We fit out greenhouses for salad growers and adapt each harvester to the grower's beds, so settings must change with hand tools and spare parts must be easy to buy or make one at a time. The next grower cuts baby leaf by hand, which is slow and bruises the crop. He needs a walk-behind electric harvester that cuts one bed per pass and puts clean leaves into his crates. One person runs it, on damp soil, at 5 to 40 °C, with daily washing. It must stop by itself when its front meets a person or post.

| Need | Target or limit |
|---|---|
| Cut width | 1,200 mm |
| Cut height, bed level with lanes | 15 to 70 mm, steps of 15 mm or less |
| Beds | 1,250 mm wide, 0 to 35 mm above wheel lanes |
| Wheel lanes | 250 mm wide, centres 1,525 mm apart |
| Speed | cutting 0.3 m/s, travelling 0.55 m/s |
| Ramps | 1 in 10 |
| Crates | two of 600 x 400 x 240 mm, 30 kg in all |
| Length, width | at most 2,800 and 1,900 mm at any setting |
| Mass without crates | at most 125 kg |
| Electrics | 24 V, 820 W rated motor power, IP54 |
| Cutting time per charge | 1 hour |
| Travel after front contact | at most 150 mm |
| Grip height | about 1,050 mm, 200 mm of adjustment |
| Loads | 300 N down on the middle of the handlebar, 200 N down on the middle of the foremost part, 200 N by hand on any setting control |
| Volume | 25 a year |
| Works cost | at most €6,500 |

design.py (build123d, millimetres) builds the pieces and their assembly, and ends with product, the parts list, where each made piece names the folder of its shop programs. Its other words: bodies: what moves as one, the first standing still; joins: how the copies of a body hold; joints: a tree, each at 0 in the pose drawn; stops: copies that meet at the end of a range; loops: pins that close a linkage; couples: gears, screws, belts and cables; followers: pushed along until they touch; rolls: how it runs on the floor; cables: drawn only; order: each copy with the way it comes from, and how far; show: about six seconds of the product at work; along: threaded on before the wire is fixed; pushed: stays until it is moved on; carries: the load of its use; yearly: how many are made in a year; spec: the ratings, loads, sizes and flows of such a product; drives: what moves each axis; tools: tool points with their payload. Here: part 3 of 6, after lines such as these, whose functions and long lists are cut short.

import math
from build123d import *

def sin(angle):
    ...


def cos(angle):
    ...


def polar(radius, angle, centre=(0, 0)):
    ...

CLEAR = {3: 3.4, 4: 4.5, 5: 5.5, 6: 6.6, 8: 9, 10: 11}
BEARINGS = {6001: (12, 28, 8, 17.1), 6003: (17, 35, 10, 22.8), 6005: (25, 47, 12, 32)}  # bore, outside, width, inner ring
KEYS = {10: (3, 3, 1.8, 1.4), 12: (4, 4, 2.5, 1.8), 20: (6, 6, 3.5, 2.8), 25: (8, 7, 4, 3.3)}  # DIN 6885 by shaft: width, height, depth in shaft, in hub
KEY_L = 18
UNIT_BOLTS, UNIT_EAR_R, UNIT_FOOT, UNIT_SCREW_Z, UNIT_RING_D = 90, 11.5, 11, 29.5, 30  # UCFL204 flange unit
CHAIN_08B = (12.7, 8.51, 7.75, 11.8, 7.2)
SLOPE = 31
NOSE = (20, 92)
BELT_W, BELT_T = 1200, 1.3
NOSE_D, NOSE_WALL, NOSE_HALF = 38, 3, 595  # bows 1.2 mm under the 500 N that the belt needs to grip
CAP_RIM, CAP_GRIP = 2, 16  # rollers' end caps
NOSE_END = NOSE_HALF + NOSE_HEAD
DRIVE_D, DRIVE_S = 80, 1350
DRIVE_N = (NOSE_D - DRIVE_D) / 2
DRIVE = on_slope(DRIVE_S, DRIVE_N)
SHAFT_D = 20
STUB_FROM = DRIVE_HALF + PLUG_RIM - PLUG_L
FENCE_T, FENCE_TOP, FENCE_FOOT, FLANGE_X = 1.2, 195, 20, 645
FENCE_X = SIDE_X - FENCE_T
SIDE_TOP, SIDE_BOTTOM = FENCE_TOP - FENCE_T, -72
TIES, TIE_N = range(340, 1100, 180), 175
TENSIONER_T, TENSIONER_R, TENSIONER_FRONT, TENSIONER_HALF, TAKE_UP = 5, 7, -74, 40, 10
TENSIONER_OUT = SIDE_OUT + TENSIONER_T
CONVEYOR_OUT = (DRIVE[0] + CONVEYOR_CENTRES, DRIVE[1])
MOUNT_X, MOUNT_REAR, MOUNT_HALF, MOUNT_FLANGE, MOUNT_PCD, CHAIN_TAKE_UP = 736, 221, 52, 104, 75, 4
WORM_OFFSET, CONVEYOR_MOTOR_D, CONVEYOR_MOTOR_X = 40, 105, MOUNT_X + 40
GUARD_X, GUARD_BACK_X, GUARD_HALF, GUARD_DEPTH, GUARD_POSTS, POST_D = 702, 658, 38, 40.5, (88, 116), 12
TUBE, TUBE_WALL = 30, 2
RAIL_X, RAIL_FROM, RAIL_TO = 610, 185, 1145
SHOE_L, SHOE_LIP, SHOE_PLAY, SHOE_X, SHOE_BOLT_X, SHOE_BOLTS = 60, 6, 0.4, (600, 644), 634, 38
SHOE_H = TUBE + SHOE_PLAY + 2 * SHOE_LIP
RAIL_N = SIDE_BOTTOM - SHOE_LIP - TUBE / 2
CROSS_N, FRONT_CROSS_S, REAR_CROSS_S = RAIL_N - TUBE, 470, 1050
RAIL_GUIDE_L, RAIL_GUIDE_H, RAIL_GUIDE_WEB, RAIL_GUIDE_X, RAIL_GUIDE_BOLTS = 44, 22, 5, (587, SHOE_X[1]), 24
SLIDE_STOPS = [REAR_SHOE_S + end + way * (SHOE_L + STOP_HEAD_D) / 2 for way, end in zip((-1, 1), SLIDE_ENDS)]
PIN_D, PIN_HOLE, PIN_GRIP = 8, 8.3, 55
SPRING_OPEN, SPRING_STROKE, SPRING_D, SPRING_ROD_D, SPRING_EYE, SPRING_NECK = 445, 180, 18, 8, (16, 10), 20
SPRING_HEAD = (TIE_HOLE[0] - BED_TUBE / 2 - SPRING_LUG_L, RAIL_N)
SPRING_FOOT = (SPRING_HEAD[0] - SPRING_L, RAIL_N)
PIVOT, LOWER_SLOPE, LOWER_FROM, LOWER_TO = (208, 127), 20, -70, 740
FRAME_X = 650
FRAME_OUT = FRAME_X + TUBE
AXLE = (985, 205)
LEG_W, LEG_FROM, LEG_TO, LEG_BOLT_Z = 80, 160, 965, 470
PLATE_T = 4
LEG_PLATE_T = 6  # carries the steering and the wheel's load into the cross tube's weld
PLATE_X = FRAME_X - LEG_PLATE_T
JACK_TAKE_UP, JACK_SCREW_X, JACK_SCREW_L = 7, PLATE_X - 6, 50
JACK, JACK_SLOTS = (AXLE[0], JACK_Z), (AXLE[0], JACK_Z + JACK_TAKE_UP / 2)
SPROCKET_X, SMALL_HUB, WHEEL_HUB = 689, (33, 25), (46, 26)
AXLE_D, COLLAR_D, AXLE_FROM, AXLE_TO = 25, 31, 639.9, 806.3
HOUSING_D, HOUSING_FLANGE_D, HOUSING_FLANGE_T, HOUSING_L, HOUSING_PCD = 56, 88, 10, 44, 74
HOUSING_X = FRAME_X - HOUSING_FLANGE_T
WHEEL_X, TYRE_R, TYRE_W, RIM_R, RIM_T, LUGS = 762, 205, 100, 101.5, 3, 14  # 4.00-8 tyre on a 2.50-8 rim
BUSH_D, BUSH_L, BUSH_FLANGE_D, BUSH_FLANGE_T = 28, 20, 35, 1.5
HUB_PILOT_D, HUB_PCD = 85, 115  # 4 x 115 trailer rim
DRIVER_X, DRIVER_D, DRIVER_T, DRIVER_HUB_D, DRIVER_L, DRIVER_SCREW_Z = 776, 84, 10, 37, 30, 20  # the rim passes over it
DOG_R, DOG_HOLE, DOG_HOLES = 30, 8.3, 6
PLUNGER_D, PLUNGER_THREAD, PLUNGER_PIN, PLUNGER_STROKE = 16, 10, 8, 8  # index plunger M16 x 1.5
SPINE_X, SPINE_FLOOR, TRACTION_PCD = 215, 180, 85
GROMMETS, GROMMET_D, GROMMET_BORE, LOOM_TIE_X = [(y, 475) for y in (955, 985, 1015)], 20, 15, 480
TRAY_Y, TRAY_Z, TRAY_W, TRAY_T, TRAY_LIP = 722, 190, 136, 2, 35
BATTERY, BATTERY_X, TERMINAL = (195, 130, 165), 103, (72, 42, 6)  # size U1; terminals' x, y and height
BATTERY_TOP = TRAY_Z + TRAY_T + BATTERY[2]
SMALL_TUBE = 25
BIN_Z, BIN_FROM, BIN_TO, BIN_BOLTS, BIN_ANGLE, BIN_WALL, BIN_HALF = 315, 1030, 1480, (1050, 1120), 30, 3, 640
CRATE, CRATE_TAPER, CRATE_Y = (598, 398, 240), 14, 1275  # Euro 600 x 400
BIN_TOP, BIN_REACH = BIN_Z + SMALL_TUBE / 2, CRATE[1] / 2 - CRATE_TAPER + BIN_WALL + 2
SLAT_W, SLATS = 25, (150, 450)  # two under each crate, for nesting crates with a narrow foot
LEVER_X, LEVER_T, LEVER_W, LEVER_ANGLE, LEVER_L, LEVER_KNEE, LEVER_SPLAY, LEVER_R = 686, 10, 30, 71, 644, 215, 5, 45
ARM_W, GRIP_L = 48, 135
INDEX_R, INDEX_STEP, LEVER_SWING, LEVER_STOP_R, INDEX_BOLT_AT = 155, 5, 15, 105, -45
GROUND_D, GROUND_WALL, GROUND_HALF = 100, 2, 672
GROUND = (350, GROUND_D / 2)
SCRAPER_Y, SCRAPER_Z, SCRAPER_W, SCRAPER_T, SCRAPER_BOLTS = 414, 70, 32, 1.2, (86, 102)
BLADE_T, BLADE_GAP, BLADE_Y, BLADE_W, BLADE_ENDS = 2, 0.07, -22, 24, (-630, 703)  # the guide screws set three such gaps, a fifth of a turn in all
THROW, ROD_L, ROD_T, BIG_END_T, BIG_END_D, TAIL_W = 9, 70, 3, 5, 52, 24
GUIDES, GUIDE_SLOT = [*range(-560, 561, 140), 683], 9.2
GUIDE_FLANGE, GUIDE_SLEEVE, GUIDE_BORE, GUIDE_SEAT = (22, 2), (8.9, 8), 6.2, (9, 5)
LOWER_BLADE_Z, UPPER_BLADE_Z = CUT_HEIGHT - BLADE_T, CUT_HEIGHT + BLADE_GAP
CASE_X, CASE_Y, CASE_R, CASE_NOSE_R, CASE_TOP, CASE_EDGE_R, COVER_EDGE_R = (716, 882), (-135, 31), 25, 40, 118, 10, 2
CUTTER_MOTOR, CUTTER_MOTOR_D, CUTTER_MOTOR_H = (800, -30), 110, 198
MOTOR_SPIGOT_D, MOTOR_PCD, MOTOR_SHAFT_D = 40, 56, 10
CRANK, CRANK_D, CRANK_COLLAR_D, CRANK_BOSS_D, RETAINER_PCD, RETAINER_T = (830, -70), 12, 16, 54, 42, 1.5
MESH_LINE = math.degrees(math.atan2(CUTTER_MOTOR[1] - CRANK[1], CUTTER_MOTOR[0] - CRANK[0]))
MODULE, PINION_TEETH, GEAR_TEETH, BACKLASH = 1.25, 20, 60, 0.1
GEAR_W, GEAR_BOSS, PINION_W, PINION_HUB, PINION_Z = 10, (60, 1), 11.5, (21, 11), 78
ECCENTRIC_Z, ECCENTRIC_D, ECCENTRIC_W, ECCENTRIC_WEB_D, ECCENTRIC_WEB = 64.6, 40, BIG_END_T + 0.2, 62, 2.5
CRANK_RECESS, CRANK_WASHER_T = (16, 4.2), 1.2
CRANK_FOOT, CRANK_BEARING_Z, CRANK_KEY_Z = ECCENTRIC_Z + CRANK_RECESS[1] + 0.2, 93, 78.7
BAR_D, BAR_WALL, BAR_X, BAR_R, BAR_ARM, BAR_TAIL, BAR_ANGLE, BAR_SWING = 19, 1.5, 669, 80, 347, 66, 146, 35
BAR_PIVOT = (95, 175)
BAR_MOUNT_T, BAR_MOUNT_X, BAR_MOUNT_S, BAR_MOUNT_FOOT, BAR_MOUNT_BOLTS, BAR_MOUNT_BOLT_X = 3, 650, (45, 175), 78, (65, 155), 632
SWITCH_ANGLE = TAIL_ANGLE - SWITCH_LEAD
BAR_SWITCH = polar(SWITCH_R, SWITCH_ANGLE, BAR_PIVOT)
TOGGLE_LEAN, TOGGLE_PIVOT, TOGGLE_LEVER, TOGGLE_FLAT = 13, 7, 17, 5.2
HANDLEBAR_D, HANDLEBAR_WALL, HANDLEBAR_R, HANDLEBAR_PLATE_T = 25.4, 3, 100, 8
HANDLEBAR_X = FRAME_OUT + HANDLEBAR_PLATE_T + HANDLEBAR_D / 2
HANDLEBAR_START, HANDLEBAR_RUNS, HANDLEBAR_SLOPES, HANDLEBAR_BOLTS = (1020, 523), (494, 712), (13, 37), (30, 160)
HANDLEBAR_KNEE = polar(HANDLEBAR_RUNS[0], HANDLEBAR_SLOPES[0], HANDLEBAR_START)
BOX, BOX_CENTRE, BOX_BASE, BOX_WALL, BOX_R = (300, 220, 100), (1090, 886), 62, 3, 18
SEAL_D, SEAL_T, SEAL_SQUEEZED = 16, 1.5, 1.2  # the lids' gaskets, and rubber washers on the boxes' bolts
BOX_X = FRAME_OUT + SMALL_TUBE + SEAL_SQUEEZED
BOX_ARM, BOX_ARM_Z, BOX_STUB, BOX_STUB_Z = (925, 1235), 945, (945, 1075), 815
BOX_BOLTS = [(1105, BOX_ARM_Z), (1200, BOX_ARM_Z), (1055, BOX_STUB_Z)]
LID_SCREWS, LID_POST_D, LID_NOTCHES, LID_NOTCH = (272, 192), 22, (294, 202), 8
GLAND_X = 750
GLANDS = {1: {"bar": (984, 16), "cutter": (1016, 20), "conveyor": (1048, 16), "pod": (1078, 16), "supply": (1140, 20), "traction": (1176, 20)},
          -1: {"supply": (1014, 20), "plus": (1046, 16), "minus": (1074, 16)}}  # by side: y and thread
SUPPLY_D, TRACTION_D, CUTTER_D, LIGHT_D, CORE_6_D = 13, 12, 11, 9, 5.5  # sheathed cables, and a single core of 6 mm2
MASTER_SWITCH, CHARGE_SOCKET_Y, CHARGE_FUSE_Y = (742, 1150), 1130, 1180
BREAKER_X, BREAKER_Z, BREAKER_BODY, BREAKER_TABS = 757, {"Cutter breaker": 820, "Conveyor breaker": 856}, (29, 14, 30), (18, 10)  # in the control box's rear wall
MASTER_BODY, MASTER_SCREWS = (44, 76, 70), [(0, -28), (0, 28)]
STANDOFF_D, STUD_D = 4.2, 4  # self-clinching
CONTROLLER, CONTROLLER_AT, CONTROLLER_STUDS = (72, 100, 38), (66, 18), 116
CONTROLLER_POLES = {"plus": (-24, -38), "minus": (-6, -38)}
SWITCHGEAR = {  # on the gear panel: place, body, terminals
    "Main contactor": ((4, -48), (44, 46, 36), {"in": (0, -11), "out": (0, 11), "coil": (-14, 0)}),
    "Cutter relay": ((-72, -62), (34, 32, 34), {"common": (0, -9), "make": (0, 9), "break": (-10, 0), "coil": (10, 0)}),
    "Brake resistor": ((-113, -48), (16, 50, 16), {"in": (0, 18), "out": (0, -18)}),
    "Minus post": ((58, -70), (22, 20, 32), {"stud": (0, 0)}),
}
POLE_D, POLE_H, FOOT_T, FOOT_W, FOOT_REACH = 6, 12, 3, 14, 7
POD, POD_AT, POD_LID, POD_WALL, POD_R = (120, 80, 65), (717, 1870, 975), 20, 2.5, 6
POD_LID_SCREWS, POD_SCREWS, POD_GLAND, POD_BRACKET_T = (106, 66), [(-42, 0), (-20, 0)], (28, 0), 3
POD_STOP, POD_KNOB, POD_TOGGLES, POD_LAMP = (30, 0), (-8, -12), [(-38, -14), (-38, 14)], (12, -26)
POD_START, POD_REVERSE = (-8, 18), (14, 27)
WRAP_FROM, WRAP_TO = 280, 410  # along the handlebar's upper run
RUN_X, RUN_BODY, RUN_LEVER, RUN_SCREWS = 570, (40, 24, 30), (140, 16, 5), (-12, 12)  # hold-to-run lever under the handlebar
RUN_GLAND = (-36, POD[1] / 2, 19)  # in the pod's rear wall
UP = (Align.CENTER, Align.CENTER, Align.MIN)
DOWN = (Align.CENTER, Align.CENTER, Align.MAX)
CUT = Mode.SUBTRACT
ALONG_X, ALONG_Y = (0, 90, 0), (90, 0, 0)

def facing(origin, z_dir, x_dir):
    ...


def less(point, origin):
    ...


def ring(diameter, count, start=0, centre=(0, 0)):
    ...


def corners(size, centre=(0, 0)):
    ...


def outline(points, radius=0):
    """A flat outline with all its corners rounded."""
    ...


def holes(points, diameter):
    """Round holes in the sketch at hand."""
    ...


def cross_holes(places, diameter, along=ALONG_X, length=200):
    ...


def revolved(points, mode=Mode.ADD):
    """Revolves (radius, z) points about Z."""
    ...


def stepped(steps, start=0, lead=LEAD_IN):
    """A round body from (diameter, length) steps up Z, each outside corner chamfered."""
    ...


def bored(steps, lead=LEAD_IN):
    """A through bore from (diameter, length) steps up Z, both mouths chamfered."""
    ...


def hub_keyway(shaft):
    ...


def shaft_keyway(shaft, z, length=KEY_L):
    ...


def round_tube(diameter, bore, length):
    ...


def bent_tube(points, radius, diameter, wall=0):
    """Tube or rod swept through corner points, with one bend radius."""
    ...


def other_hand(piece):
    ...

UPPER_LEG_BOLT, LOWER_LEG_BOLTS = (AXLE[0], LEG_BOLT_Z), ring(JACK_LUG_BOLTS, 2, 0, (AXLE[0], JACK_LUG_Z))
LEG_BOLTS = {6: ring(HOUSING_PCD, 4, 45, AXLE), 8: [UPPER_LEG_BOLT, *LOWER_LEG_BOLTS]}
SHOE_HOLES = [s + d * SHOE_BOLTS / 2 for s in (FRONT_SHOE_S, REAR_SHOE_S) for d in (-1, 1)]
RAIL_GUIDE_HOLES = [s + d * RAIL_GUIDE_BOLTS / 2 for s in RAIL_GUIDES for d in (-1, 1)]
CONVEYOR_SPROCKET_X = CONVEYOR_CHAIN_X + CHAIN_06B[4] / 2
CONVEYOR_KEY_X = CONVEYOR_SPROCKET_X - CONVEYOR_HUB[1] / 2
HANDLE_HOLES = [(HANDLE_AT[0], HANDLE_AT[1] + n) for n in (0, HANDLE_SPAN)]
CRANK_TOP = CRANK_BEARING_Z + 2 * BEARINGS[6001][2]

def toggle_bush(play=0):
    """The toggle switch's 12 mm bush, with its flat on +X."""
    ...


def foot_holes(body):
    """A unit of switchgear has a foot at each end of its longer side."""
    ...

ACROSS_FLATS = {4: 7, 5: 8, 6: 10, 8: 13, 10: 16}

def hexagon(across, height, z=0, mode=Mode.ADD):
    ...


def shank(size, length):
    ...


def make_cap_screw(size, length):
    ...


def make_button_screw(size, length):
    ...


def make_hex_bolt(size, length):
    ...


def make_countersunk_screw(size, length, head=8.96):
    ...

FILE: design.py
def make_set_screw(size, length):
    with BuildPart() as part:
        revolved([(0, 0), (size / 2, 0), *shank(size, length)])
        hexagon(size / 2, 3, -2, CUT)
    return part.part


def make_lock_nut(size, _=None):
    body, high = {4: (3.2, 5), 5: (4.7, 6.2), 6: (5.2, 7), 8: (6.8, 9.2), 10: (8.4, 11.4)}[size]
    with BuildPart() as part:
        hexagon(ACROSS_FLATS[size], body)
        with Locations((0, 0, body)):
            Cone(0.47 * ACROSS_FLATS[size], 0.4 * ACROSS_FLATS[size], high - body, align=UP)
        Cylinder(size / 2, high, align=UP, mode=CUT)
    return part.part


def make_nut(size, across, high):
    with BuildPart() as part:
        hexagon(across, high)
        Cylinder(size / 2, high, align=UP, mode=CUT)
    return part.part


def make_washer(bore, outside, thickness):
    with BuildPart() as part:
        round_tube(outside, bore, thickness)
    return part.part


def make_dowel(size, length):
    with BuildPart() as part:
        stepped([(size, length)], lead=0.5)
    return part.part


def make_rod(size, length):
    with BuildPart() as part:
        stepped([(size, length)], start=-length)
    return part.part


def standard(name):
    """The solid of a standard fastener, from its name."""
    kind, sizes = name.split()
    size, length = [*map(int, sizes.lstrip("M").split("x")), 0][:2]
    return {"ISO4762": make_cap_screw, "ISO7380": make_button_screw, "ISO4017": make_hex_bolt, "ISO10642": make_countersunk_screw,
            "ISO4026": make_set_screw, "ISO10511": make_lock_nut, "ISO2338": make_dowel, "STUD": make_dowel, "ROD": make_rod,
            "ISO4032": lambda d, _: make_nut(d, ACROSS_FLATS[d], {6: 5.2, 8: 6.8}[d]),
            "ISO4035": lambda d, _: make_nut(d, ACROSS_FLATS[d], d / 2),
            "ISO7089": lambda d, _: make_washer(*{5: (5.3, 10, 1), 6: (6.4, 12, 1.6), 8: (8.4, 16, 1.6), 10: (10.5, 20, 2)}[d]),
            "STANDOFF": lambda d, high: make_washer(d, STANDOFF_D, high)}[kind](size, length)


def make_key(shaft, length=KEY_L):
    """DIN 6885 A, as it lies in a shaft along Z."""
    width, height, depth, _ = KEYS[shaft]
    with BuildPart() as part:
        with BuildSketch(Plane.YZ.offset(shaft / 2 - depth)):
            SlotOverall(length, width, rotation=90)
        extrude(amount=height)
    return part.part


CLEVIS_L, CLEVIS_HOLE = 36, 30


def make_clevis_pin():
    with BuildPart() as part:
        stepped([(PIN_D, CLEVIS_L), (14, 3)], start=-CLEVIS_L)
        cross_holes([(0, 0, -CLEVIS_HOLE)], 2.2)
    return part.part


def make_r_clip():
    with BuildPart() as part:
        bent_tube([(-14, 0, 0), (24, 0, 0), (24, 12, 0), (14, 12, 0), (8, 2, 0), (0, 5.6, 0), (-8, 2, 0), (-14, 8, 0)], 3, 2)
    return part.part


def make_height_pin():  # push-button ball lock pin; the two balls that lock behind the rail are not drawn
    with BuildPart() as part:
        stepped([(PIN_D, PIN_GRIP), (16, 4), (11, 14), (24, 6), (8, 4)], start=-PIN_GRIP)
    return part.part


def make_plunger_body():
    with BuildPart() as part:
        stepped([(PLUNGER_D, PLUNGER_THREAD + 16)], start=-PLUNGER_THREAD)
        hexagon(19, 6)
        cross_holes([(0, 0)], PLUNGER_PIN + 0.06, (0, 0, 0))
        with Locations((0, 0, -2)):
            Cylinder(5.6, 2 + PLUNGER_STROKE, align=UP, mode=CUT)
    return part.part


def make_plunger_pin():
    with BuildPart() as part:
        stepped([(PLUNGER_PIN, PLUNGER_THREAD - 2 + PLUNGER_STROKE), (11, 2), (PLUNGER_PIN, 16.2), (16, 5), (23, 7)], start=-PLUNGER_THREAD - PLUNGER_STROKE)
    return part.part


def make_tube_plug(width, height):  # its ribs are drawn smooth
    with BuildPart() as part:
        Box(width, height, 3, align=UP)
        chamfer(part.edges().group_by(Axis.Z)[-1], 1.5)
        Box(width - 2 * TUBE_WALL, height - 2 * TUBE_WALL, 12, align=DOWN)
        Box(width - 4 * TUBE_WALL, height - 4 * TUBE_WALL, 12, align=DOWN, mode=CUT)
    return part.part


def make_bar_cap():  # flat, so that it passes the toggle; bonded in
    with BuildPart() as part:
        Cylinder(BAR_D / 2, 3, align=UP)
        chamfer(part.edges().group_by(Axis.Z)[-1], 1.5)
        Cylinder(BAR_D / 2 - BAR_WALL - 0.1, 14, align=DOWN)
    return part.part


def spring_eye(stem):
    """An end of the gas spring: a flat eye across X, and its stem along Z."""
    Cylinder(SPRING_EYE[0] / 2, SPRING_EYE[1], rotation=ALONG_X)
    Cylinder(SPRING_ROD_D / 2, stem, align=UP)
    cross_holes([(0, 0)], 8.2)


def make_gas_spring_tube():
    with BuildPart() as part:
        spring_eye(SPRING_NECK)
        stepped([(SPRING_D, SPRING_OPEN - SPRING_STROKE - 2 * SPRING_NECK)], start=SPRING_NECK, lead=1.5)
        with Locations((0, 0, SPRING_NECK + 10)):
            Cylinder(SPRING_ROD_D / 2 + 0.05, SPRING_OPEN, align=UP, mode=CUT)
    return part.part


def make_gas_spring_rod():
    with BuildPart() as part:
        spring_eye(SPRING_NECK + SPRING_STROKE + 25)
    return part.part


def make_grease_nipple():
    with BuildPart() as part:
        revolved([(0, -5.5), (3, -5.5), (3, 3), (2, 5), (2, 6.5), (3.25, 8), (3.25, 9), (2, 10.5), (0, 10.5)])
        hexagon(7, 3)
    return part.part


def make_cable_tie():
    wide, high = FLANGE_X - FENCE_X, FENCE_TOP - TIE_N - 0.6
    with BuildPart() as part:
        with BuildSketch():
            with Locations((wide / 2, high / 2)):
                RectangleRounded(wide + 2.4, high + 2.4, 1.3)
                Rectangle(wide, high, mode=CUT)
            with Locations((wide - 4, -3)):
                Rectangle(6, 5)
        extrude(amount=2.4, both=True)
    return part.part


def tie_loop(bundle, width=4.8):
    """A cable tie, drawn tight round a section."""
    with BuildPart() as part:
        with BuildSketch():
            add(bundle)
            offset(amount=1.2)
            add(bundle, mode=CUT)
        extrude(amount=width / 2, both=True)
    return part.part


def make_loom_tie():
    """Round the rear cross tube and the cables on its back."""
    return tie_loop(Pos(SUPPLY_D / 2 + 0.1, 0) * Rectangle(TUBE + SUPPLY_D + 0.2, TUBE))


def handlebar_bundle():
    """The handlebar, and the switch box's cable on its +Y."""
    with BuildSketch() as bundle:
        Circle(HANDLEBAR_D / 2)
        with Locations((0, (HANDLEBAR_D + LIGHT_D) / 2 + 0.3)):
            Circle(LIGHT_D / 2 + 0.1)
        make_hull()
    return bundle.sketch


def make_handlebar_tie():
    return tie_loop(handlebar_bundle())


def make_cable_wrap():  # tape round tube and cable; its turns are drawn as one sleeve
    return tie_loop(handlebar_bundle(), WRAP_TO - WRAP_FROM)


def make_grommet():
    with BuildPart() as part:
        stepped([(GROMMET_D, PLATE_T + 4), (GROMMET_D + 3, 2)], start=-4)
        cross_holes([(0, 0)], GROMMET_BORE, (0, 0, 0))
    return part.part


def make_box_seal():
    with BuildPart() as part:
        round_tube(SEAL_D, 5, SEAL_T)
    return part.part


def make_grip():
    with BuildPart() as part:
        with BuildSketch():
            RectangleRounded(LEVER_W + 8, LEVER_T + 10, 7)
        extrude(amount=GRIP_L)
        fillet(part.edges().group_by(Axis.Z)[-1], 4)
        Box(LEVER_W - 1, LEVER_T - 0.4, GRIP_L - 5, align=UP, mode=CUT)  # stretched over the lever
    return part.part


# ================================================================ bought: bearings, chains, belt and wheels
def make_inner_ring(bearing):
    bore, _, width, inner = BEARINGS[bearing]
    with BuildPart() as part:
        Cylinder(inner / 2, width, align=UP)
        bored([(bore, width)], 0.3)
    return part.part


def make_outer_ring(bearing):  # sealed, 2RS; balls and seals are drawn as part of this ring
    _, outside, width, inner = BEARINGS[bearing]
    with BuildPart() as part:
        stepped([(outside, width)], lead=0.3)
        cross_holes([(0, 0)], inner + 0.1, (0, 0, 0))
    return part.part


def make_unit_housing():
    with BuildPart() as part:
        with BuildSketch():
            Circle(30)
            with Locations(*ring(UNIT_BOLTS, 2)):
                Circle(UNIT_EAR_R)
            make_hull()
            holes(ring(UNIT_BOLTS, 2), 11)
        extrude(amount=UNIT_FOOT)
        Cylinder(30, 25.5, align=UP)
        revolved([(0, 0), (15.1, 0), (15.1, 7.9), (20.05, 7.9), (20.05, 22.1), (15.1, 22.1), (15.1, 26), (0, 26)], CUT)
    return part.part


def make_unit_ring():
    with BuildPart() as part:
        stepped([(UNIT_RING_D, 5.7), (40, 14), (UNIT_RING_D, 11.3)], start=2.3, lead=0.3)
        cross_holes([(0, 0)], SHAFT_D + 0.02, (0, 0, 0))
        cross_holes([(0, UNIT_RING_D / 2, UNIT_SCREW_Z)], 6, ALONG_Y, UNIT_RING_D)
    return part.part


def make_hub_bush():
    with BuildPart() as part:
        stepped([(BUSH_D + 0.04, BUSH_L - BUSH_FLANGE_T), (BUSH_FLANGE_D, BUSH_FLANGE_T)], start=BUSH_FLANGE_T - BUSH_L, lead=0.3)
        cross_holes([(0, 0)], AXLE_D + 0.04, (0, 0, 0))
    return part.part


def pitch_radius(chain, teeth):
    return chain[0] / 2 / sin(180 / teeth)


SPROCKET_SCREW_Z = 12.5


def make_sprocket(chain, teeth, bore, hub):
    """A gap and the keyway lie on +X, the set screw on +Y."""
    _, roller, _, _, width = chain
    radius = pitch_radius(chain, teeth)
    with BuildPart() as part:
        with BuildSketch():
            Circle(radius + 0.4 * roller)
            with PolarLocations(radius, teeth):
                Circle(roller / 2 + 0.05, mode=CUT)
                Polygon((0, 0), polar(roller / 2 + 0.05, -125), polar(roller, -35, polar(roller / 2 + 0.05, -125)), (roller, 0),
                        polar(roller, 35, polar(roller / 2 + 0.05, 125)), polar(roller / 2 + 0.05, 125), align=None, mode=CUT)
            if radius > 50:
                holes(ring(1.25 * radius, 6), 0.42 * radius)
        extrude(amount=width)
        Cylinder(hub[0] / 2, hub[1], align=UP)
        bored([(bore + 0.02, hub[1])])
        hub_keyway(bore)
        cross_holes([(0, hub[0] / 2, SPROCKET_SCREW_Z)], 5, ALONG_Y, hub[0])
    return part.part


def make_chain(chain, teeth, centres, links):
    """Round a sprocket at the origin and a second one along X."""  # the links are drawn as one solid
    _, roller, inside, plate, _ = chain
    radii = [pitch_radius(chain, z) for z in teeth]
    lean = math.degrees(math.asin((radii[0] - radii[1]) / centres))
    first = [polar(radii[0], 180 - 360 * k / teeth[0]) for k in range(int((90 + lean) * teeth[0] / 360) + 1)]
    last = [polar(radii[1], 360 * k / teeth[1], (centres, 0)) for k in range(int((90 - lean) * teeth[1] / 360), -1, -1)]
    count = links // 2 + 2 - len(first) - len(last)
    run = [tuple(a + (b - a) * k / count for a, b in zip(first[-1], last[0])) for k in range(1, count)]
    half = first + run + last
    pins = half + [(x, -y) for x, y in half[-2:0:-1]]
    with BuildPart() as part:
        with BuildSketch() as side:
            with Locations(*pins):
                Circle(plate / 2)
            with Locations(*[Location(((a[0] + b[0]) / 2, (a[1] + b[1]) / 2), math.degrees(math.atan2(b[1] - a[1], b[0] - a[0]))) for a, b in zip(pins, pins[1:] + pins[:1])]):
                Rectangle(chain[0], 0.75 * plate)
        for way in (1, -1):
            extrude(Pos(0, 0, way * inside / 2) * side.sketch, amount=0.4 * inside, dir=(0, 0, way))
        with Locations(*pins):
            Cylinder(roller / 2, inside)
    return part.part


def make_belt():  # drawn flat across the drive roller's crown
    """Endless, round the nose roller at the origin and the drive roller."""
    wrap = 2 * math.degrees(math.atan2(DRIVE_N, DRIVE_S))
    with BuildPart() as part:
        with BuildSketch():
            for extra, mode in ((BELT_T, Mode.ADD), (0, CUT)):
                nose = [polar(NOSE_D / 2 + extra, a) for a in (90, 180, 270 + wrap)]
                drive = [polar(DRIVE_D / 2 + extra, a, (DRIVE_S, DRIVE_N)) for a in (270 + wrap, 0, 90)]
                with BuildLine():
                    ThreePointArc(*nose)
                    Line(nose[2], drive[0])
                    ThreePointArc(*drive)
                    Line(drive[2], nose[0])
                make_face(mode=mode)
        extrude(amount=BELT_W / 2, both=True)
    return part.part


RIM_W, RIM_LIP = 64, 116


def make_rim():
    half = RIM_W / 2
    with BuildPart() as part:
        side = [(HUB_PILOT_D / 2, RIM_T / 2), (68, RIM_T / 2), (RIM_R - 8, half - 8), (RIM_R - 2, half + 2), (RIM_LIP, half + 3), (RIM_LIP, half), (RIM_R, half)]
        revolved(side + [(r, -z) for r, z in reversed(side)])
        revolved([(73, 0), (RIM_R - 6, half - 10), (RIM_R - 2, half - 6), (RIM_R - 2, 6 - half), (RIM_R - 6, 10 - half)], CUT)
        cross_holes(ring(HUB_PCD, 4, 45), CLEAR[8], (0, 0, 0))
    return part.part


def make_tyre():
    """A hollow carcass with chevron lugs, staggered left and right."""
    half, wide, crown, shoulder = RIM_W / 2, TYRE_W / 2, TYRE_R - 14, TYRE_W / 2 - 6
    both = lambda side: side + [(r, -z) for r, z in reversed(side)]
    lugs = []
    for way in (1, -1):
        with BuildPart() as lug:
            revolved(both([(170, shoulder - 2), (170, wide), (TYRE_R, wide)]) + both([(crown - 2, 2 - shoulder)]))
            plan = Plane.YZ * outline([(y, way * z) for y, z in ((9, -3), (-24, 28), (-36, wide + 2), (-52, wide + 2), (-37, 23), (-2, -10))])
            extrude(plan, amount=TYRE_R + 5, dir=(1, 0, 0), mode=Mode.INTERSECT)
            split(bisect_by=Plane(origin=(*polar(TYRE_R - 10, -13), way * wide), z_dir=(*polar(1, -13), way * 0.6)), keep=Keep.BOTTOM)
        lugs += [Rot(0, 0, 360 * (k + 0.25 - 0.25 * way) / LUGS) * lug.part for k in range(LUGS)]
    with BuildPart() as part:
        with BuildSketch(Plane.XZ):
            with BuildLine():
                Polyline(*both([(166, shoulder), (crown, shoulder)]))
                Polyline(*both([(RIM_LIP + 0.5, half), (RIM_R, half), (RIM_R, half - 7), (RIM_LIP, half - 7), (140, shoulder - 4), (crown - 7, shoulder - 9)]))
                for way in (1, -1):
                    RadiusArc((RIM_LIP + 0.5, way * half), (166, way * shoulder), way * 42)
            make_face()
        revolve(axis=Axis.Z)
        add(lugs)
    return part.part


# ================================================================ bought: motors
def on_face(points):
    """Places on a gearmotor's mounting face, which looks along -X."""
    return [facing((0, y, z), (-1, 0, 0), (0, 1, 0)) for y, z in points]


def plain_taps(places, size, depth):
    with Locations(*places):
        Cylinder(size / 2, depth, align=DOWN, mode=CUT)


def make_cutter_motor():
    r, top = CUTTER_MOTOR_D / 2, CUTTER_MOTOR_H
    with BuildPart() as part:
        revolved([(0, -3), (MOTOR_SPIGOT_D / 2 - 0.05, -3), (MOTOR_SPIGOT_D / 2 - 0.05, 0), (r - 1, 0), (r - 1, 10), (r - 2, 11), (r - 2, top - 52), (r + 1, top - 50),
                  (r + 1, top - 43), (r, top - 42), (r, top), (0, top)])
        fillet(part.edges().group_by(Axis.Z)[-1], 6)
        with Locations(Rot(0, 0, 135) * Pos(r, 0, top - 20)):
            Cylinder(8, 20, rotation=ALONG_X)
        cross_holes([(0, 0)], MOTOR_SHAFT_D + 0.05, (0, 0, 0), 300)
        plain_taps([Pos(*p, 0) * Rot(180, 0, 0) for p in ring(MOTOR_PCD, 3, MESH_LINE)], 5, 13)
    return part.part


PINION_KEY_Z = PINION_Z + 11 - CASE_TOP


def make_cutter_rotor():
    with BuildPart() as part:
        stepped([(MOTOR_SHAFT_D - 0.02, CASE_TOP - PINION_Z + 149.5)], start=PINION_Z - CASE_TOP)
        shaft_keyway(MOTOR_SHAFT_D, PINION_KEY_Z)
    return part.part


WORM_AT = (CONVEYOR_MOTOR_X - MOUNT_X, WORM_OFFSET)

MOTOR_CAN, BELL_L, WORM_BOX_W = (-70, -180), 34, 76


def make_conveyor_gearbox():
    with BuildPart() as part:
        with BuildSketch(Plane.YZ.offset(4)):
            with Locations((14, -3)):
                RectangleRounded(124, 106, 24)
        extrude(amount=WORM_BOX_W - 4)
        with BuildSketch(Plane.YZ):
            Circle(45)
        extrude(amount=4)
        with Locations((*WORM_AT, MOTOR_CAN[0])):
            Cone(CONVEYOR_MOTOR_D / 2 - 4, 34, 22, align=UP)
        cross_holes([(0, 0)], SHAFT_D + 0.05, length=130)
        plain_taps(on_face(ring(MOUNT_PCD, 4, 45)), 6, 13)
    return part.part


def make_conveyor_motor():
    with BuildPart() as part:
        Cylinder(CONVEYOR_MOTOR_D / 2, MOTOR_CAN[0] - MOTOR_CAN[1], align=UP)
    return part.part


def make_end_bell():
    with BuildPart() as part:
        Cylinder(CONVEYOR_MOTOR_D / 2, BELL_L, align=DOWN)
        fillet(part.edges().group_by(Axis.Z)[0], 8)
        cross_holes([(way * CONVEYOR_MOTOR_D / 2, 0, -14) for way in (1, -1)], 24, length=16)
    return part.part


def make_brush_cap():
    with BuildPart() as part:
        stepped([(24, 11)], lead=1)
        with Locations((0, 0, 11)):
            Box(16, 2, 3, mode=CUT)
    return part.part


def make_shaft_cap():
    with BuildPart() as part:
        Cone(38, 34, 14, align=UP)
        fillet(part.edges().group_by(Axis.Z)[-1], 5)
    return part.part


def make_conveyor_output():
    with BuildPart() as part:
        stepped([(SHAFT_D - 0.02, 134.5)], start=-70)
        shaft_keyway(SHAFT_D, CONVEYOR_KEY_X - MOUNT_X)
    return part.part


TRACTION_W, TRACTION_WORM, WORM_WHEEL, HOLLOW_D, HOLLOW_SCREW_Z = 92, (48, -45), (70, 16), 35, 98


def make_traction_gearmotor():
    """Worm box on the jackshaft; the motor and its brake point forward, the clutch lever stands on top."""
    with BuildPart() as part:
        with BuildSketch(Plane.YZ.offset(8)):
            with Locations((0, -14)):
                RectangleRounded(110, 138, 22)
        extrude(amount=TRACTION_W - 12)
        with BuildSketch(Plane.YZ):
            Circle(51)
        extrude(amount=TRACTION_W)
        with Locations(facing((TRACTION_WORM[0], -50, TRACTION_WORM[1]), (0, -1, 0), (1, 0, 0))):
            Cylinder(34, 20, align=UP)
            with Locations((0, 0, 15)):
                Cylinder(45, 180, align=UP)
                Cylinder(38, 212, align=UP)
        with Locations((TRACTION_WORM[0], 0, 55)):
            Cylinder(9, 14, align=UP)
            with Locations((0, -30, 10)):
                Box(12, 76, 5)
        cross_holes([(0, 0)], HOLLOW_D + 0.06, length=2 * TRACTION_W + 2)
        cross_holes([(TRACTION_WORM[0], 0, 0)], WORM_WHEEL[0] + 1, length=WORM_WHEEL[1] + 0.1)
        plain_taps(on_face(ring(TRACTION_PCD, 4, 45)), 8, 16)
    return part.part


def make_traction_output():
    with BuildPart() as part:
        stepped([(HOLLOW_D, TRACTION_WORM[0] - WORM_WHEEL[1] / 2 - 0.5), WORM_WHEEL, (HOLLOW_D, HOLLOW_SCREW_Z + 6 - TRACTION_WORM[0] - WORM_WHEEL[1] / 2)], start=0.5)
        cross_holes([(0, 0)], SHAFT_D + 0.02, (0, 0, 0), 300)
        hub_keyway(SHAFT_D)
        cross_holes([(HOLLOW_D / 2, 0, HOLLOW_SCREW_Z)], 5, length=HOLLOW_D)
    return part.part


# ================================================================ bought: electrics and crates
def make_battery():
    with BuildPart() as part:
        with BuildSketch():
            RectangleRounded(BATTERY[0] - 3, BATTERY[1] - 3, 5)
        extrude(amount=BATTERY[2] - 20)
        with BuildSketch(Plane.XY.offset(BATTERY[2] - 20)):
            RectangleRounded(*BATTERY[:2], 6)
        extrude(amount=20)
        with Locations(*[(way * TERMINAL[0], TERMINAL[1], BATTERY[2]) for way in (1, -1)]):
            Cylinder(7, TERMINAL[2], align=UP)
        plain_taps([Pos(way * TERMINAL[0], TERMINAL[1], BATTERY[2] + TERMINAL[2]) for way in (1, -1)], 5, 14)
    return part.part


def make_breaker():
    """Its strap bolts to a battery terminal; the lead goes on its stud."""
    with BuildPart() as part:
        with BuildSketch():
            SlotCenterPoint((0, 12), (0, 0), 14)
            holes([(0, 0)], CLEAR[5])
        extrude(amount=1.5)
        with Locations((0, 40, 0)):
            Box(22, 32, 18, align=UP)
            Cylinder(2.5, 28, align=UP)
    return part.part


def make_crate():
    with BuildPart() as part:
        for inset, floor, mode in ((0, 0, Mode.ADD), (2.5, 3, CUT)):
            with BuildSketch(Plane.XY.offset(floor)):
                RectangleRounded(CRATE[0] - 2 * (CRATE_TAPER + inset), CRATE[1] - 2 * (CRATE_TAPER + inset), 20 - inset)
            with BuildSketch(Plane.XY.offset(CRATE[2])):
                RectangleRounded(CRATE[0] - 2 * (6 + inset), CRATE[1] - 2 * (6 + inset), 20 - inset)
            loft(mode=mode)
        with BuildSketch(Plane.XY.offset(CRATE[2] - 16)):
            RectangleRounded(*CRATE[:2], 26)
            RectangleRounded(CRATE[0] - 15, CRATE[1] - 15, 18.5, mode=CUT)
        extrude(amount=16)
        with Locations((0, 0, 110)):
            with GridLocations(50, 0, 11, 1):
                Box(22, CRATE[1], 140, mode=CUT)
            with GridLocations(0, 50, 1, 7):
                Box(CRATE[0], 22, 140, mode=CUT)
        with Locations((0, 0, CRATE[2] - 38)):
            Box(CRATE[0], 110, 26, mode=CUT)
    return part.part


def shell(size, radius, wall, depth, posts, post_d, edge):
    """Half an enclosure: its floor on z = 0, open upward, a post in each corner."""
    with BuildSketch() as plan:
        RectangleRounded(*size[:2], radius)
    outside = extrude(plan.sketch, amount=depth, mode=Mode.PRIVATE)
    add(outside.fillet(edge, outside.edges().group_by(Axis.Z)[0]))
    with BuildSketch(Plane.XY.offset(wall)) as plan:
        RectangleRounded(size[0] - 2 * wall, size[1] - 2 * wall, radius - wall)
    room = extrude(plan.sketch, amount=depth, mode=Mode.PRIVATE)
    room = room.fillet(edge - wall, room.edges().group_by(Axis.Z)[0]) if edge > wall else room
    add(room - [Pos(*p, 0) * Solid.make_cylinder(post_d / 2, 2 * depth) for p in corners(posts)], mode=CUT)


def box_base(floor_holes, rear_holes=()):
    with BuildPart() as part:
        shell(BOX, BOX_R, BOX_WALL, BOX_BASE, LID_SCREWS, LID_POST_D, 3)
        plain_taps([Pos(*p, BOX_BASE) for p in corners(LID_SCREWS)], 4, 14)
        cross_holes([less(p, BOX_CENTRE) for p in BOX_BOLTS], CLEAR[5], (0, 0, 0), 10)
        for y, x, way, diameter in floor_holes:
            cross_holes([(y - BOX_CENTRE[0], way * BOX[1] / 2, x - BOX_X)], diameter, ALONG_Y, 10)
        for x, z, diameter in rear_holes:
            cross_holes([(BOX[0] / 2, z - BOX_CENTRE[1], x - BOX_X)], diameter, length=10)
    return part.part


def make_control_box():
    return box_base([(y, GLAND_X, -1, size) for y, size in GLANDS[1].values()], [(BREAKER_X, z, 12.2) for z in BREAKER_Z.values()])


def make_switch_box():
    return other_hand(box_base([*[(y, GLAND_X, -1, size) for y, size in GLANDS[-1].values()], (MASTER_SWITCH[1], MASTER_SWITCH[0], 1, 12),
                                *[(MASTER_SWITCH[1] + y, MASTER_SWITCH[0], 1, CLEAR[5]) for _, y in MASTER_SCREWS],
                                (CHARGE_SOCKET_Y, MASTER_SWITCH[0], -1, 22.3), (CHARGE_FUSE_Y, MASTER_SWITCH[0], -1, 12.2)]))


LID_DEPTH, LID_LAND = BOX[2] - BOX_BASE - SEAL_SQUEEZED, 10


def make_lid_gasket():
    with BuildPart() as part:
        with BuildSketch():
            RectangleRounded(*BOX[:2], BOX_R)
            RectangleRounded(BOX[0] - 2 * BOX_WALL, BOX[1] - 2 * BOX_WALL, BOX_R - BOX_WALL, mode=CUT)
            with Locations(*corners(LID_SCREWS)):
                Circle(LID_POST_D / 2)
            holes(corners(LID_SCREWS), CLEAR[4])
        extrude(amount=SEAL_T)
    return part.part


def make_box_lid():
    with BuildPart() as part:
        shell(BOX, BOX_R, BOX_WALL, LID_DEPTH, LID_SCREWS, LID_POST_D, 9)
        chamfer(part.faces().sort_by(Axis.Z)[-1].outer_wire().edges(), 1.2)
        cross_holes(corners(LID_SCREWS), CLEAR[4], (0, 0, 0))
        cross_holes(corners(LID_SCREWS), 9, (0, 0, 0), 2 * (LID_DEPTH - LID_LAND))
        with Locations(*[(*p, LID_DEPTH) for p in corners(LID_NOTCHES)]):  # notches in the solid corners, to prise the lid off
            Box(LID_NOTCH, LID_NOTCH, LID_NOTCH, align=DOWN, mode=CUT)
    return part.part


def make_pod_base():
    with BuildPart() as part:
        shell(POD, POD_R, POD_WALL, POD[2] - POD_LID, POD_LID_SCREWS, 13, 2)
        plain_taps([Pos(*p, POD[2] - POD_LID) for p in corners(POD_LID_SCREWS)], 3, 10)
        cross_holes(POD_SCREWS, CLEAR[4], (0, 0, 0), 10)
        cross_holes([POD_GLAND], 16, (0, 0, 0), 10)
        cross_holes([RUN_GLAND], 16, ALONG_Y, 10)
    return part.part


def make_pod_lid():
    with BuildPart() as part:
        shell(POD, POD_R, POD_WALL, POD_LID, POD_LID_SCREWS, 13, 2.5)
        cross_holes(corners(POD_LID_SCREWS), CLEAR[3], (0, 0, 0))
        cross_holes(corners(POD_LID_SCREWS), 6.5, (0, 0, 0), 2 * (POD_LID - 14))
        for points, diameter in (([POD_STOP], 22.3), ([POD_KNOB], 10.2), ([*POD_TOGGLES, POD_START, POD_REVERSE], 12.2), ([POD_LAMP], 8)):
            cross_holes([(x, -y) for x, y in points], diameter, (0, 0, 0), 10)
    return part.part


def make_gland():  # drawn open; its rubber insert closes on a cable of 5 to 10 mm
    with BuildPart() as part:
        revolved([(0, -8), (8, -8), (8, 0), (7.6, 3.5), (7.6, 5.5), (10.6, 5.5), (10.6, 19), (7.6, 25), (0, 25)])
        hexagon(19, 3.5)
        cross_holes([(0, 0)], 10, (0, 0, 0))
    return part.part


def make_large_gland():  # drawn open; its rubber insert closes on a cable of 10 to 14 mm
    with BuildPart() as part:
        revolved([(0, -9), (10, -9), (10, 0), (9.6, 4), (9.6, 6), (13, 6), (13, 22), (9.6, 28), (0, 28)])
        hexagon(24, 4)
        cross_holes([(0, 0)], 14, (0, 0, 0))
    return part.part


BUTTON_L = 20


def make_push_button():
    with BuildPart() as part:
        stepped([(10, BUTTON_L - 10), (12, 10), (17, 3), (11, 2)], start=-BUTTON_L)
    return part.part


def make_motor_breaker():
    """Its bush passes the wall from inside, with the reset button under a rubber boot; two tabs stand at its back."""
    with BuildPart() as part:
        Box(*BREAKER_BODY, align=DOWN)
        stepped([(12, 9), (9, 8)])
        with Locations(*[(*p, -BREAKER_BODY[2]) for p in ring(BREAKER_TABS[0], 2)]):
            Box(1, 6.3, BREAKER_TABS[1], align=DOWN)
    return part.part


def make_stop_button():
    """22 mm mushroom button; the contacts lie behind its threaded barrel."""
    with BuildPart() as part:
        stepped([(22, 14), (29, 6), (18, 8), (34, 10)], start=-14)
        fillet(part.edges().filter_by(GeomType.CIRCLE).group_by(Axis.Z)[-1], 1)
        with Locations((0, 0, -14)):
            Box(17, 13, 18, align=DOWN)
    return part.part


def make_master_switch():
    """Hangs under the box's roof on two screws; its spindle passes through."""
    with BuildPart() as part:
        Box(*MASTER_BODY, align=DOWN)
        fillet(part.edges().filter_by(Axis.Z), 6)
        stepped([(11.6, 10), (6, 12)], lead=0.3)
        plain_taps([Pos(*p, 0) for p in MASTER_SCREWS], 5, 12)
    return part.part


def make_master_knob():
    with BuildPart() as part:
        stepped([(18, 8), (36, 10)])
        fillet(part.edges().group_by(Axis.Z)[-1], 1)
        Cylinder(3, 14, align=UP, mode=CUT)
    return part.part


def make_toggle_body():
    with BuildPart() as part:
        Box(28, 16, 18, align=DOWN)
        extrude(toggle_bush(), amount=TOGGLE_PIVOT + 1.5, dir=(0, 0, 1))
        with Locations((0, 0, TOGGLE_PIVOT)):
            Sphere(3.05, mode=CUT)
            Cone(2.2, 2.9, 2, align=UP, mode=CUT)
        with Locations((-9, 0, -18), (9, 0, -18)):
            Box(1, 6.3, 6, align=DOWN)
    return part.part


def make_toggle_lever(length):
    with BuildPart() as part:
        Sphere(3)
        Cylinder(2, length, align=UP)
        fillet(part.edges().group_by(Axis.Z)[-1], 1.2)
    return part.part


def make_potentiometer():
    with BuildPart() as part:
        stepped([(24, 12), (10, 8), (6, 12)], start=-12, lead=0.3)
    return part.part


KNOB_SCREW_Z = 5


def make_run_grip():  # its saddle fits under the handlebar; the sprung lever is part of the unit and has no joint
    with BuildPart() as part:
        Box(*RUN_BODY, align=DOWN)
        with Locations((-60, 0, -22)):
            Box(*RUN_LEVER)
        cross_holes([(0, 0, 0)], HANDLEBAR_D + 0.04)
        plain_taps([Pos(x, 0, -10) for x in RUN_SCREWS], 5, 16)
    return part.part


def make_speed_knob():
    with BuildPart() as part:
        Cone(12, 10, 17, align=UP)
        with PolarLocations(12, 12):
            Cylinder(1.5, 17, align=UP, mode=CUT)
        Cylinder(3, 11, align=UP, mode=CUT)
        cross_holes([(0, 7, KNOB_SCREW_Z)], 3, ALONG_Y, 14)
    return part.part


def make_lamp():
    with BuildPart() as part:
        stepped([(8, 18), (11, 2), (6, 3)], start=-18, lead=0.3)
    return part.part


def make_charge_socket():
    with BuildPart() as part:
        stepped([(22, 26), (30, 3), (26, 7)], start=-26)
    return part.part


def make_fuse_holder():
    with BuildPart() as part:
        stepped([(12, 32), (16, 3), (13, 9)], start=-32)
    return part.part


def poles(terminals, z):
    with Locations(*[(*p, z) for p in terminals.values()]):
        Cylinder(POLE_D / 2, POLE_H, align=UP)


def make_controller():
    with BuildPart() as part:
        with BuildSketch():
            RectangleRounded(CONTROLLER[0], CONTROLLER_STUDS + 14, 5)
            holes([(0, d * CONTROLLER_STUDS / 2) for d in (-1, 1)], CLEAR[4])
        extrude(amount=FOOT_T)
        Box(*CONTROLLER, align=UP)
        chamfer(part.edges().group_by(Axis.Z)[-1], 4)
        poles(CONTROLLER_POLES, CONTROLLER[2])
    return part.part


def make_switchgear(name):  # covers, and the lugs and nuts on the terminals, are not drawn
    _, body, terminals = SWITCHGEAR[name]
    with BuildPart() as part:
        Box(*body, align=UP)
        chamfer(part.edges().group_by(Axis.Z)[-1], 2)
        with BuildSketch():
            SlotCenterPoint((0, 0), foot_holes(body)[0], FOOT_W)
            holes(foot_holes(body), CLEAR[4])
        extrude(amount=FOOT_T)
        poles(terminals, body[2])
    return part.part


# ================================================================ where each copy stands
LEFT, RIGHT, SIDES = (1,), (-1,), (1, -1)
WORLD = Location()
CONVEYOR = Pos(0, *NOSE) * Rot(SLOPE, 0, 0)
REARWARD, FORWARD, UPWARD, DOWNWARD, LEFTWARD, RIGHTWARD = (0, 1, 0), (0, -1, 0), (0, 0, 1), (0, 0, -1), (1, 0, 0), (-1, 0, 0)
UPHILL, OFF_BELT = (0, cos(SLOPE), sin(SLOPE)), (0, -sin(SLOPE), cos(SLOPE))
FLIP = Rot(180, 0, 0)


def outward(x, *points, sides=SIDES, frame=WORLD, x_dir=REARWARD):
    """On each side, at x from the middle, with the piece's z pointing away from the machine."""
    return [frame * facing((side * x, *p), (side, 0, 0), x_dir) for side in sides for p in points]


def inward(x, *points, sides=SIDES, frame=WORLD, x_dir=REARWARD):
    return [frame * facing((side * x, *p), (-side, 0, 0), x_dir) for side in sides for p in points]


def across(x, point=(0, 0), frame=WORLD, x_dir=REARWARD):
    """One copy at x, with its z to the left."""
    return [frame * facing((x, *point), LEFTWARD, x_dir)]


def plates(x, thickness, point=(0, 0)):
    return across(x, point) + across(-x - thickness, point)


def lengthwise(x, point, way=REARWARD, frame=WORLD):
    """On each side, with the piece's z along way and its x pointing away from the machine."""
    return [frame * facing((side * x, *point), way, (side, 0, 0)) for side in SIDES]


def on(places, *offsets):
    return [place * offset for place in places for offset in offsets]


def at(points, z, turn=WORLD):
    return [Pos(*p, z) * turn for p in points]


def set_screw_in(places, shaft, z, length):
    return on(places, facing((0, shaft / 2 + length, z), REARWARD, LEFTWARD))


def grip_place(side):
    reach = LEVER_L - LEVER_KNEE - GRIP_L + 5
    middle = LEVER_R + LEVER_T / 2
    along, out = polar(reach, LEVER_SPLAY, polar(middle, LEVER_SPLAY - 90, (LEVER_KNEE, LEVER_T / 2 + middle)))
    return facing((side * (LEVER_X + out), *polar(along, LEVER_ANGLE, PIVOT)), (side * sin(LEVER_SPLAY), *polar(cos(LEVER_SPLAY), LEVER_ANGLE)), (0, *polar(1, LEVER_ANGLE + 90)))


def rod_place(way, z):
    return [Pos(CRANK[0], CRANK[1] + way * THROW, z) * Rot(0, 0, 180 + way * math.degrees(math.asin(THROW / ROD_L)))]


LOWER_WAY = (0, cos(LOWER_SLOPE), sin(LOWER_SLOPE))
lower_tubes = lengthwise(FRAME_X + TUBE / 2, polar(LOWER_FROM, LOWER_SLOPE, PIVOT), LOWER_WAY)
rails = lengthwise(RAIL_X, (RAIL_FROM, RAIL_N), frame=CONVEYOR)
box_arms = lengthwise(FRAME_OUT + SMALL_TUBE / 2, (BOX_ARM[0], BOX_ARM_Z))
bin_arms = lengthwise(PLATE_X - SMALL_TUBE / 2, (BIN_FROM, BIN_Z))
legs = lengthwise(FRAME_X + TUBE / 2, (AXLE[0], LEG_FROM), UPWARD)
jack_units = inward(PLATE_X, JACK, x_dir=UPWARD)
under_jack = lambda z: lengthwise(JACK_SCREW_X, (AXLE[0], z), DOWNWARD)
leg_guards = lambda x: [facing((side * x, *AXLE), (side, 0, 0), (0, side, 0)) for side in SIDES]
small_sprockets = inward(SPROCKET_X + CHAIN_08B[4], JACK, x_dir=UPWARD)
wheel_sprockets = outward(SPROCKET_X, AXLE, x_dir=DOWNWARD)
axle_bearings = [inward(HOUSING_X + BEARINGS[6005][2], AXLE, sides=(s,))[0] for s in SIDES] + outward(HOUSING_X + HOUSING_L - BEARINGS[6005][2], AXLE)
drive_flanges = outward(DRIVER_X, AXLE, x_dir=DOWNWARD)
freewheel = on(drive_flanges[:1], Pos(-DOG_R, 0, DRIVER_T))
LEVER_OUT, INDEX_PIN, LEVER_STOP = LEVER_X + LEVER_T, polar(INDEX_R, LEVER_ANGLE, PIVOT), polar(LEVER_STOP_R, LEVER_ANGLE, PIVOT)
INDEX_BOLT = polar(INDEX_BOLT_AT, LOWER_SLOPE, PIVOT)
SCRAPER_HOLES = [(SCRAPER_Y, z) for z in SCRAPER_BOLTS]
ground_bearings = outward(GROUND_HALF + CAP_RIM - BEARINGS[6003][2], GROUND)
nose_bearings = outward(NOSE_END - BEARINGS[6001][2], NOSE)
plugs = outward(STUB_FROM, DRIVE, x_dir=FORWARD)
drive_units = outward(TENSIONER_OUT, (DRIVE_S, DRIVE_N), frame=CONVEYOR)
conveyor_sprockets = inward(CONVEYOR_SPROCKET_X, DRIVE, sides=LEFT, x_dir=FORWARD) + inward(CONVEYOR_SPROCKET_X, CONVEYOR_OUT, sides=LEFT)
GUARD_HOLES = [(DRIVE[0] + d, DRIVE[1]) for d in GUARD_POSTS]
under_shoes = [CONVEYOR * Pos(side * SHOE_BOLT_X, s, SIDE_BOTTOM - SHOE_H) * FLIP for side in SIDES for s in SHOE_HOLES]
under_guides = [CONVEYOR * Pos(-SHOE_BOLT_X, s, SIDE_BOTTOM - RAIL_GUIDE_H) * FLIP for s in RAIL_GUIDE_HOLES]
SPRING_X = SPINE_X + PLATE_T + SPRING_EYE[1] / 2
gearmotor = Pos(MOUNT_X, *CONVEYOR_OUT)
end_bell = gearmotor * Pos(*WORM_AT, MOTOR_CAN[1]) * Rot(0, 0, -55)
TENSION_BOLT_L = 70
TENSION_S = DRIVE_S + TENSIONER_FRONT - TENSIONER_R - TENSIONER_T - TENSION_BOLT_L
pinion = Pos(*CUTTER_MOTOR, 0) * Rot(0, 0, MESH_LINE + 180 + 180 / PINION_TEETH + MESH_LINE % (360 / GEAR_TEETH) * GEAR_TEETH / PINION_TEETH)
crank_bearings = [Pos(*CRANK, CRANK_BEARING_Z + k * BEARINGS[6001][2]) for k in range(2)]
GUIDE_AT, GUIDE_BUSH_Z = [(x, BLADE_Y) for x in GUIDES], LOWER_BLADE_Z - BLADE_GAP - GUIDE_FLANGE[1]
crank_ends = [Pos(*CRANK, CRANK_TOP), Pos(*CRANK, ECCENTRIC_Z + CRANK_RECESS[1]) * FLIP]
bar_pins = outward(BAR_X + BAR_D / 2 + 0.3, BAR_PIVOT, frame=CONVEYOR)
bar_switch = outward(BAR_MOUNT_X, BAR_SWITCH, sides=LEFT, frame=CONVEYOR, x_dir=(0, *polar(-1, SWITCH_ANGLE)))
along_handlebar = lambda run, d: across(HANDLEBAR_X, polar(d, HANDLEBAR_SLOPES[run], (HANDLEBAR_START, HANDLEBAR_KNEE)[run]),
                                        x_dir=(0, *polar(1, HANDLEBAR_SLOPES[run])))[0] * Rot(0, 90, 0)
pod = Pos(*POD_AT)
pod_toggles = [pod * Pos(*p, POD[2] - POD_WALL) for p in POD_TOGGLES]
speed_knob = [pod * Pos(*POD_KNOB, POD[2] - POD_WALL + 9)]
toggle_lever = Pos(0, 0, TOGGLE_PIVOT) * Rot(0, TOGGLE_LEAN, 0)
BOX_FLOOR, BOX_ROOF = BOX_CENTRE[1] - BOX[1] / 2, BOX_CENTRE[1] + BOX[1] / 2
panel = across(BOX_X + BOX_WALL, BOX_CENTRE)
master_switch = Pos(-MASTER_SWITCH[0], MASTER_SWITCH[1], BOX_ROOF - BOX_WALL)
charge_socket, charge_fuse = [Pos(-MASTER_SWITCH[0], y, BOX_FLOOR) * FLIP for y in (CHARGE_SOCKET_Y, CHARGE_FUSE_Y)]
breakers = {name: [facing((BREAKER_X, BOX_CENTRE[0] + BOX[0] / 2 - BOX_WALL, z), REARWARD, UPWARD)] for name, z in BREAKER_Z.items()}
behind = lambda wall: Pos(0, 0, -wall) * FLIP
TERMINAL_Z = BATTERY_TOP + TERMINAL[2]
TERMINALS = [(side * BATTERY_X + way * TERMINAL[0], TRAY_Y + TERMINAL[1]) for side in SIDES for way in SIDES]  # minus, link, link, plus
LID_AT = corners(LID_SCREWS, BOX_CENTRE)
glands = lambda size: at([(side * GLAND_X, y) for side in SIDES for y, fits in GLANDS[side].values() if fits == size], BOX_FLOOR, FLIP)
handle_feet = [(DRIVE_S + s, DRIVE_N + n) for s, n in HANDLE_HOLES]

PLACES = {
    # chassis
    "Lower tube": lower_tubes,
    "Slide rail": rails,
    "Front cross tube": across(-FRAME_X, (FRONT_CROSS_S, CROSS_N), CONVEYOR),
    "Rear cross tube": across(-PLATE_X, (REAR_CROSS_S, CROSS_N), CONVEYOR),
    "Leg plate": plates(PLATE_X, LEG_PLATE_T),
    "Spine plate": plates(SPINE_X, PLATE_T),
    "Grommet": outward(SPINE_X, GROMMETS[-1], sides=LEFT) + outward(SPINE_X, *GROMMETS, sides=RIGHT),
    "Loom tie": [across(side * LOOM_TIE_X, (REAR_CROSS_S, CROSS_N), CONVEYOR)[0] for side in SIDES],
    "Battery tray": [Pos(0, TRAY_Y, TRAY_Z)],
    "Frame plug": on(lower_tubes, FLIP, Pos(0, 0, LOWER_TO - LOWER_FROM)) + on(rails, Pos(0, 0, RAIL_TO - RAIL_FROM)),
    "Leg": legs,
    "Leg plug": on(legs, Pos(0, 0, LEG_TO - LEG_FROM)),
    "Handlebar plate": plates(FRAME_OUT, HANDLEBAR_PLATE_T),
    "Box arm": box_arms,
    "Box stub": lengthwise(FRAME_OUT + SMALL_TUBE / 2, (BOX_STUB[0], BOX_STUB_Z)),
    "Arm plug": on(box_arms, FLIP, Pos(0, 0, BOX_ARM[1] - BOX_ARM[0])) + on(bin_arms, Pos(0, 0, BIN_TO - BIN_FROM)),
    "M6 sleeve": inward(FRAME_OUT - TUBE_WALL, *LEG_BOLTS[6]),
    "M8 sleeve": inward(FRAME_OUT - TUBE_WALL, *LEG_BOLTS[8]) + outward(FRAME_X + TUBE_WALL, INDEX_BOLT),
    "M10 sleeve": outward(FRAME_X + TUBE_WALL, PIVOT),
    "Leg bolt": outward(FRAME_OUT, UPPER_LEG_BOLT),
    "Leg nut": inward(PLATE_X, UPPER_LEG_BOLT),
    "Lower leg bolt": outward(FRAME_OUT, *LOWER_LEG_BOLTS),
    "Bin arm": bin_arms,
    "Bin rail": across(-BIN_HALF, (CRATE_Y - BIN_REACH, BIN_TOP)) + [facing((BIN_HALF, CRATE_Y + BIN_REACH, BIN_TOP), RIGHTWARD, FORWARD)],
    "Bin slat": [place for x in SLATS for place in lengthwise(x, (CRATE_Y - BIN_REACH + BIN_ANGLE, BIN_TOP + BIN_WALL / 2))],
    "Bin sleeve": outward(PLATE_X - SMALL_TUBE + TUBE_WALL, *[(y, BIN_Z) for y in BIN_BOLTS]),
    "Bin bolt": inward(PLATE_X - SMALL_TUBE, *[(y, BIN_Z) for y in BIN_BOLTS]),
    "Bin nut": outward(FRAME_X, *[(y, BIN_Z) for y in BIN_BOLTS]),
    "Crate": [Pos(side * (CRATE[0] / 2 + 2), CRATE_Y, BIN_TOP + BIN_WALL) for side in SIDES],
    "Slide stop bolt": outward(RAIL_X + TUBE / 2, *[(s, RAIL_N) for s in SLIDE_STOPS], frame=CONVEYOR),
    "Slide stop nut": inward(RAIL_X - TUBE / 2, *[(s, RAIL_N) for s in SLIDE_STOPS], frame=CONVEYOR),
    "Gas spring rod": [CONVEYOR * facing((SPRING_X, *SPRING_FOOT), REARWARD, LEFTWARD)],
    "Spring bolt": outward(SPRING_X + SPRING_EYE[1] / 2, SPRING_FOOT, SPRING_HEAD, sides=LEFT, frame=CONVEYOR),
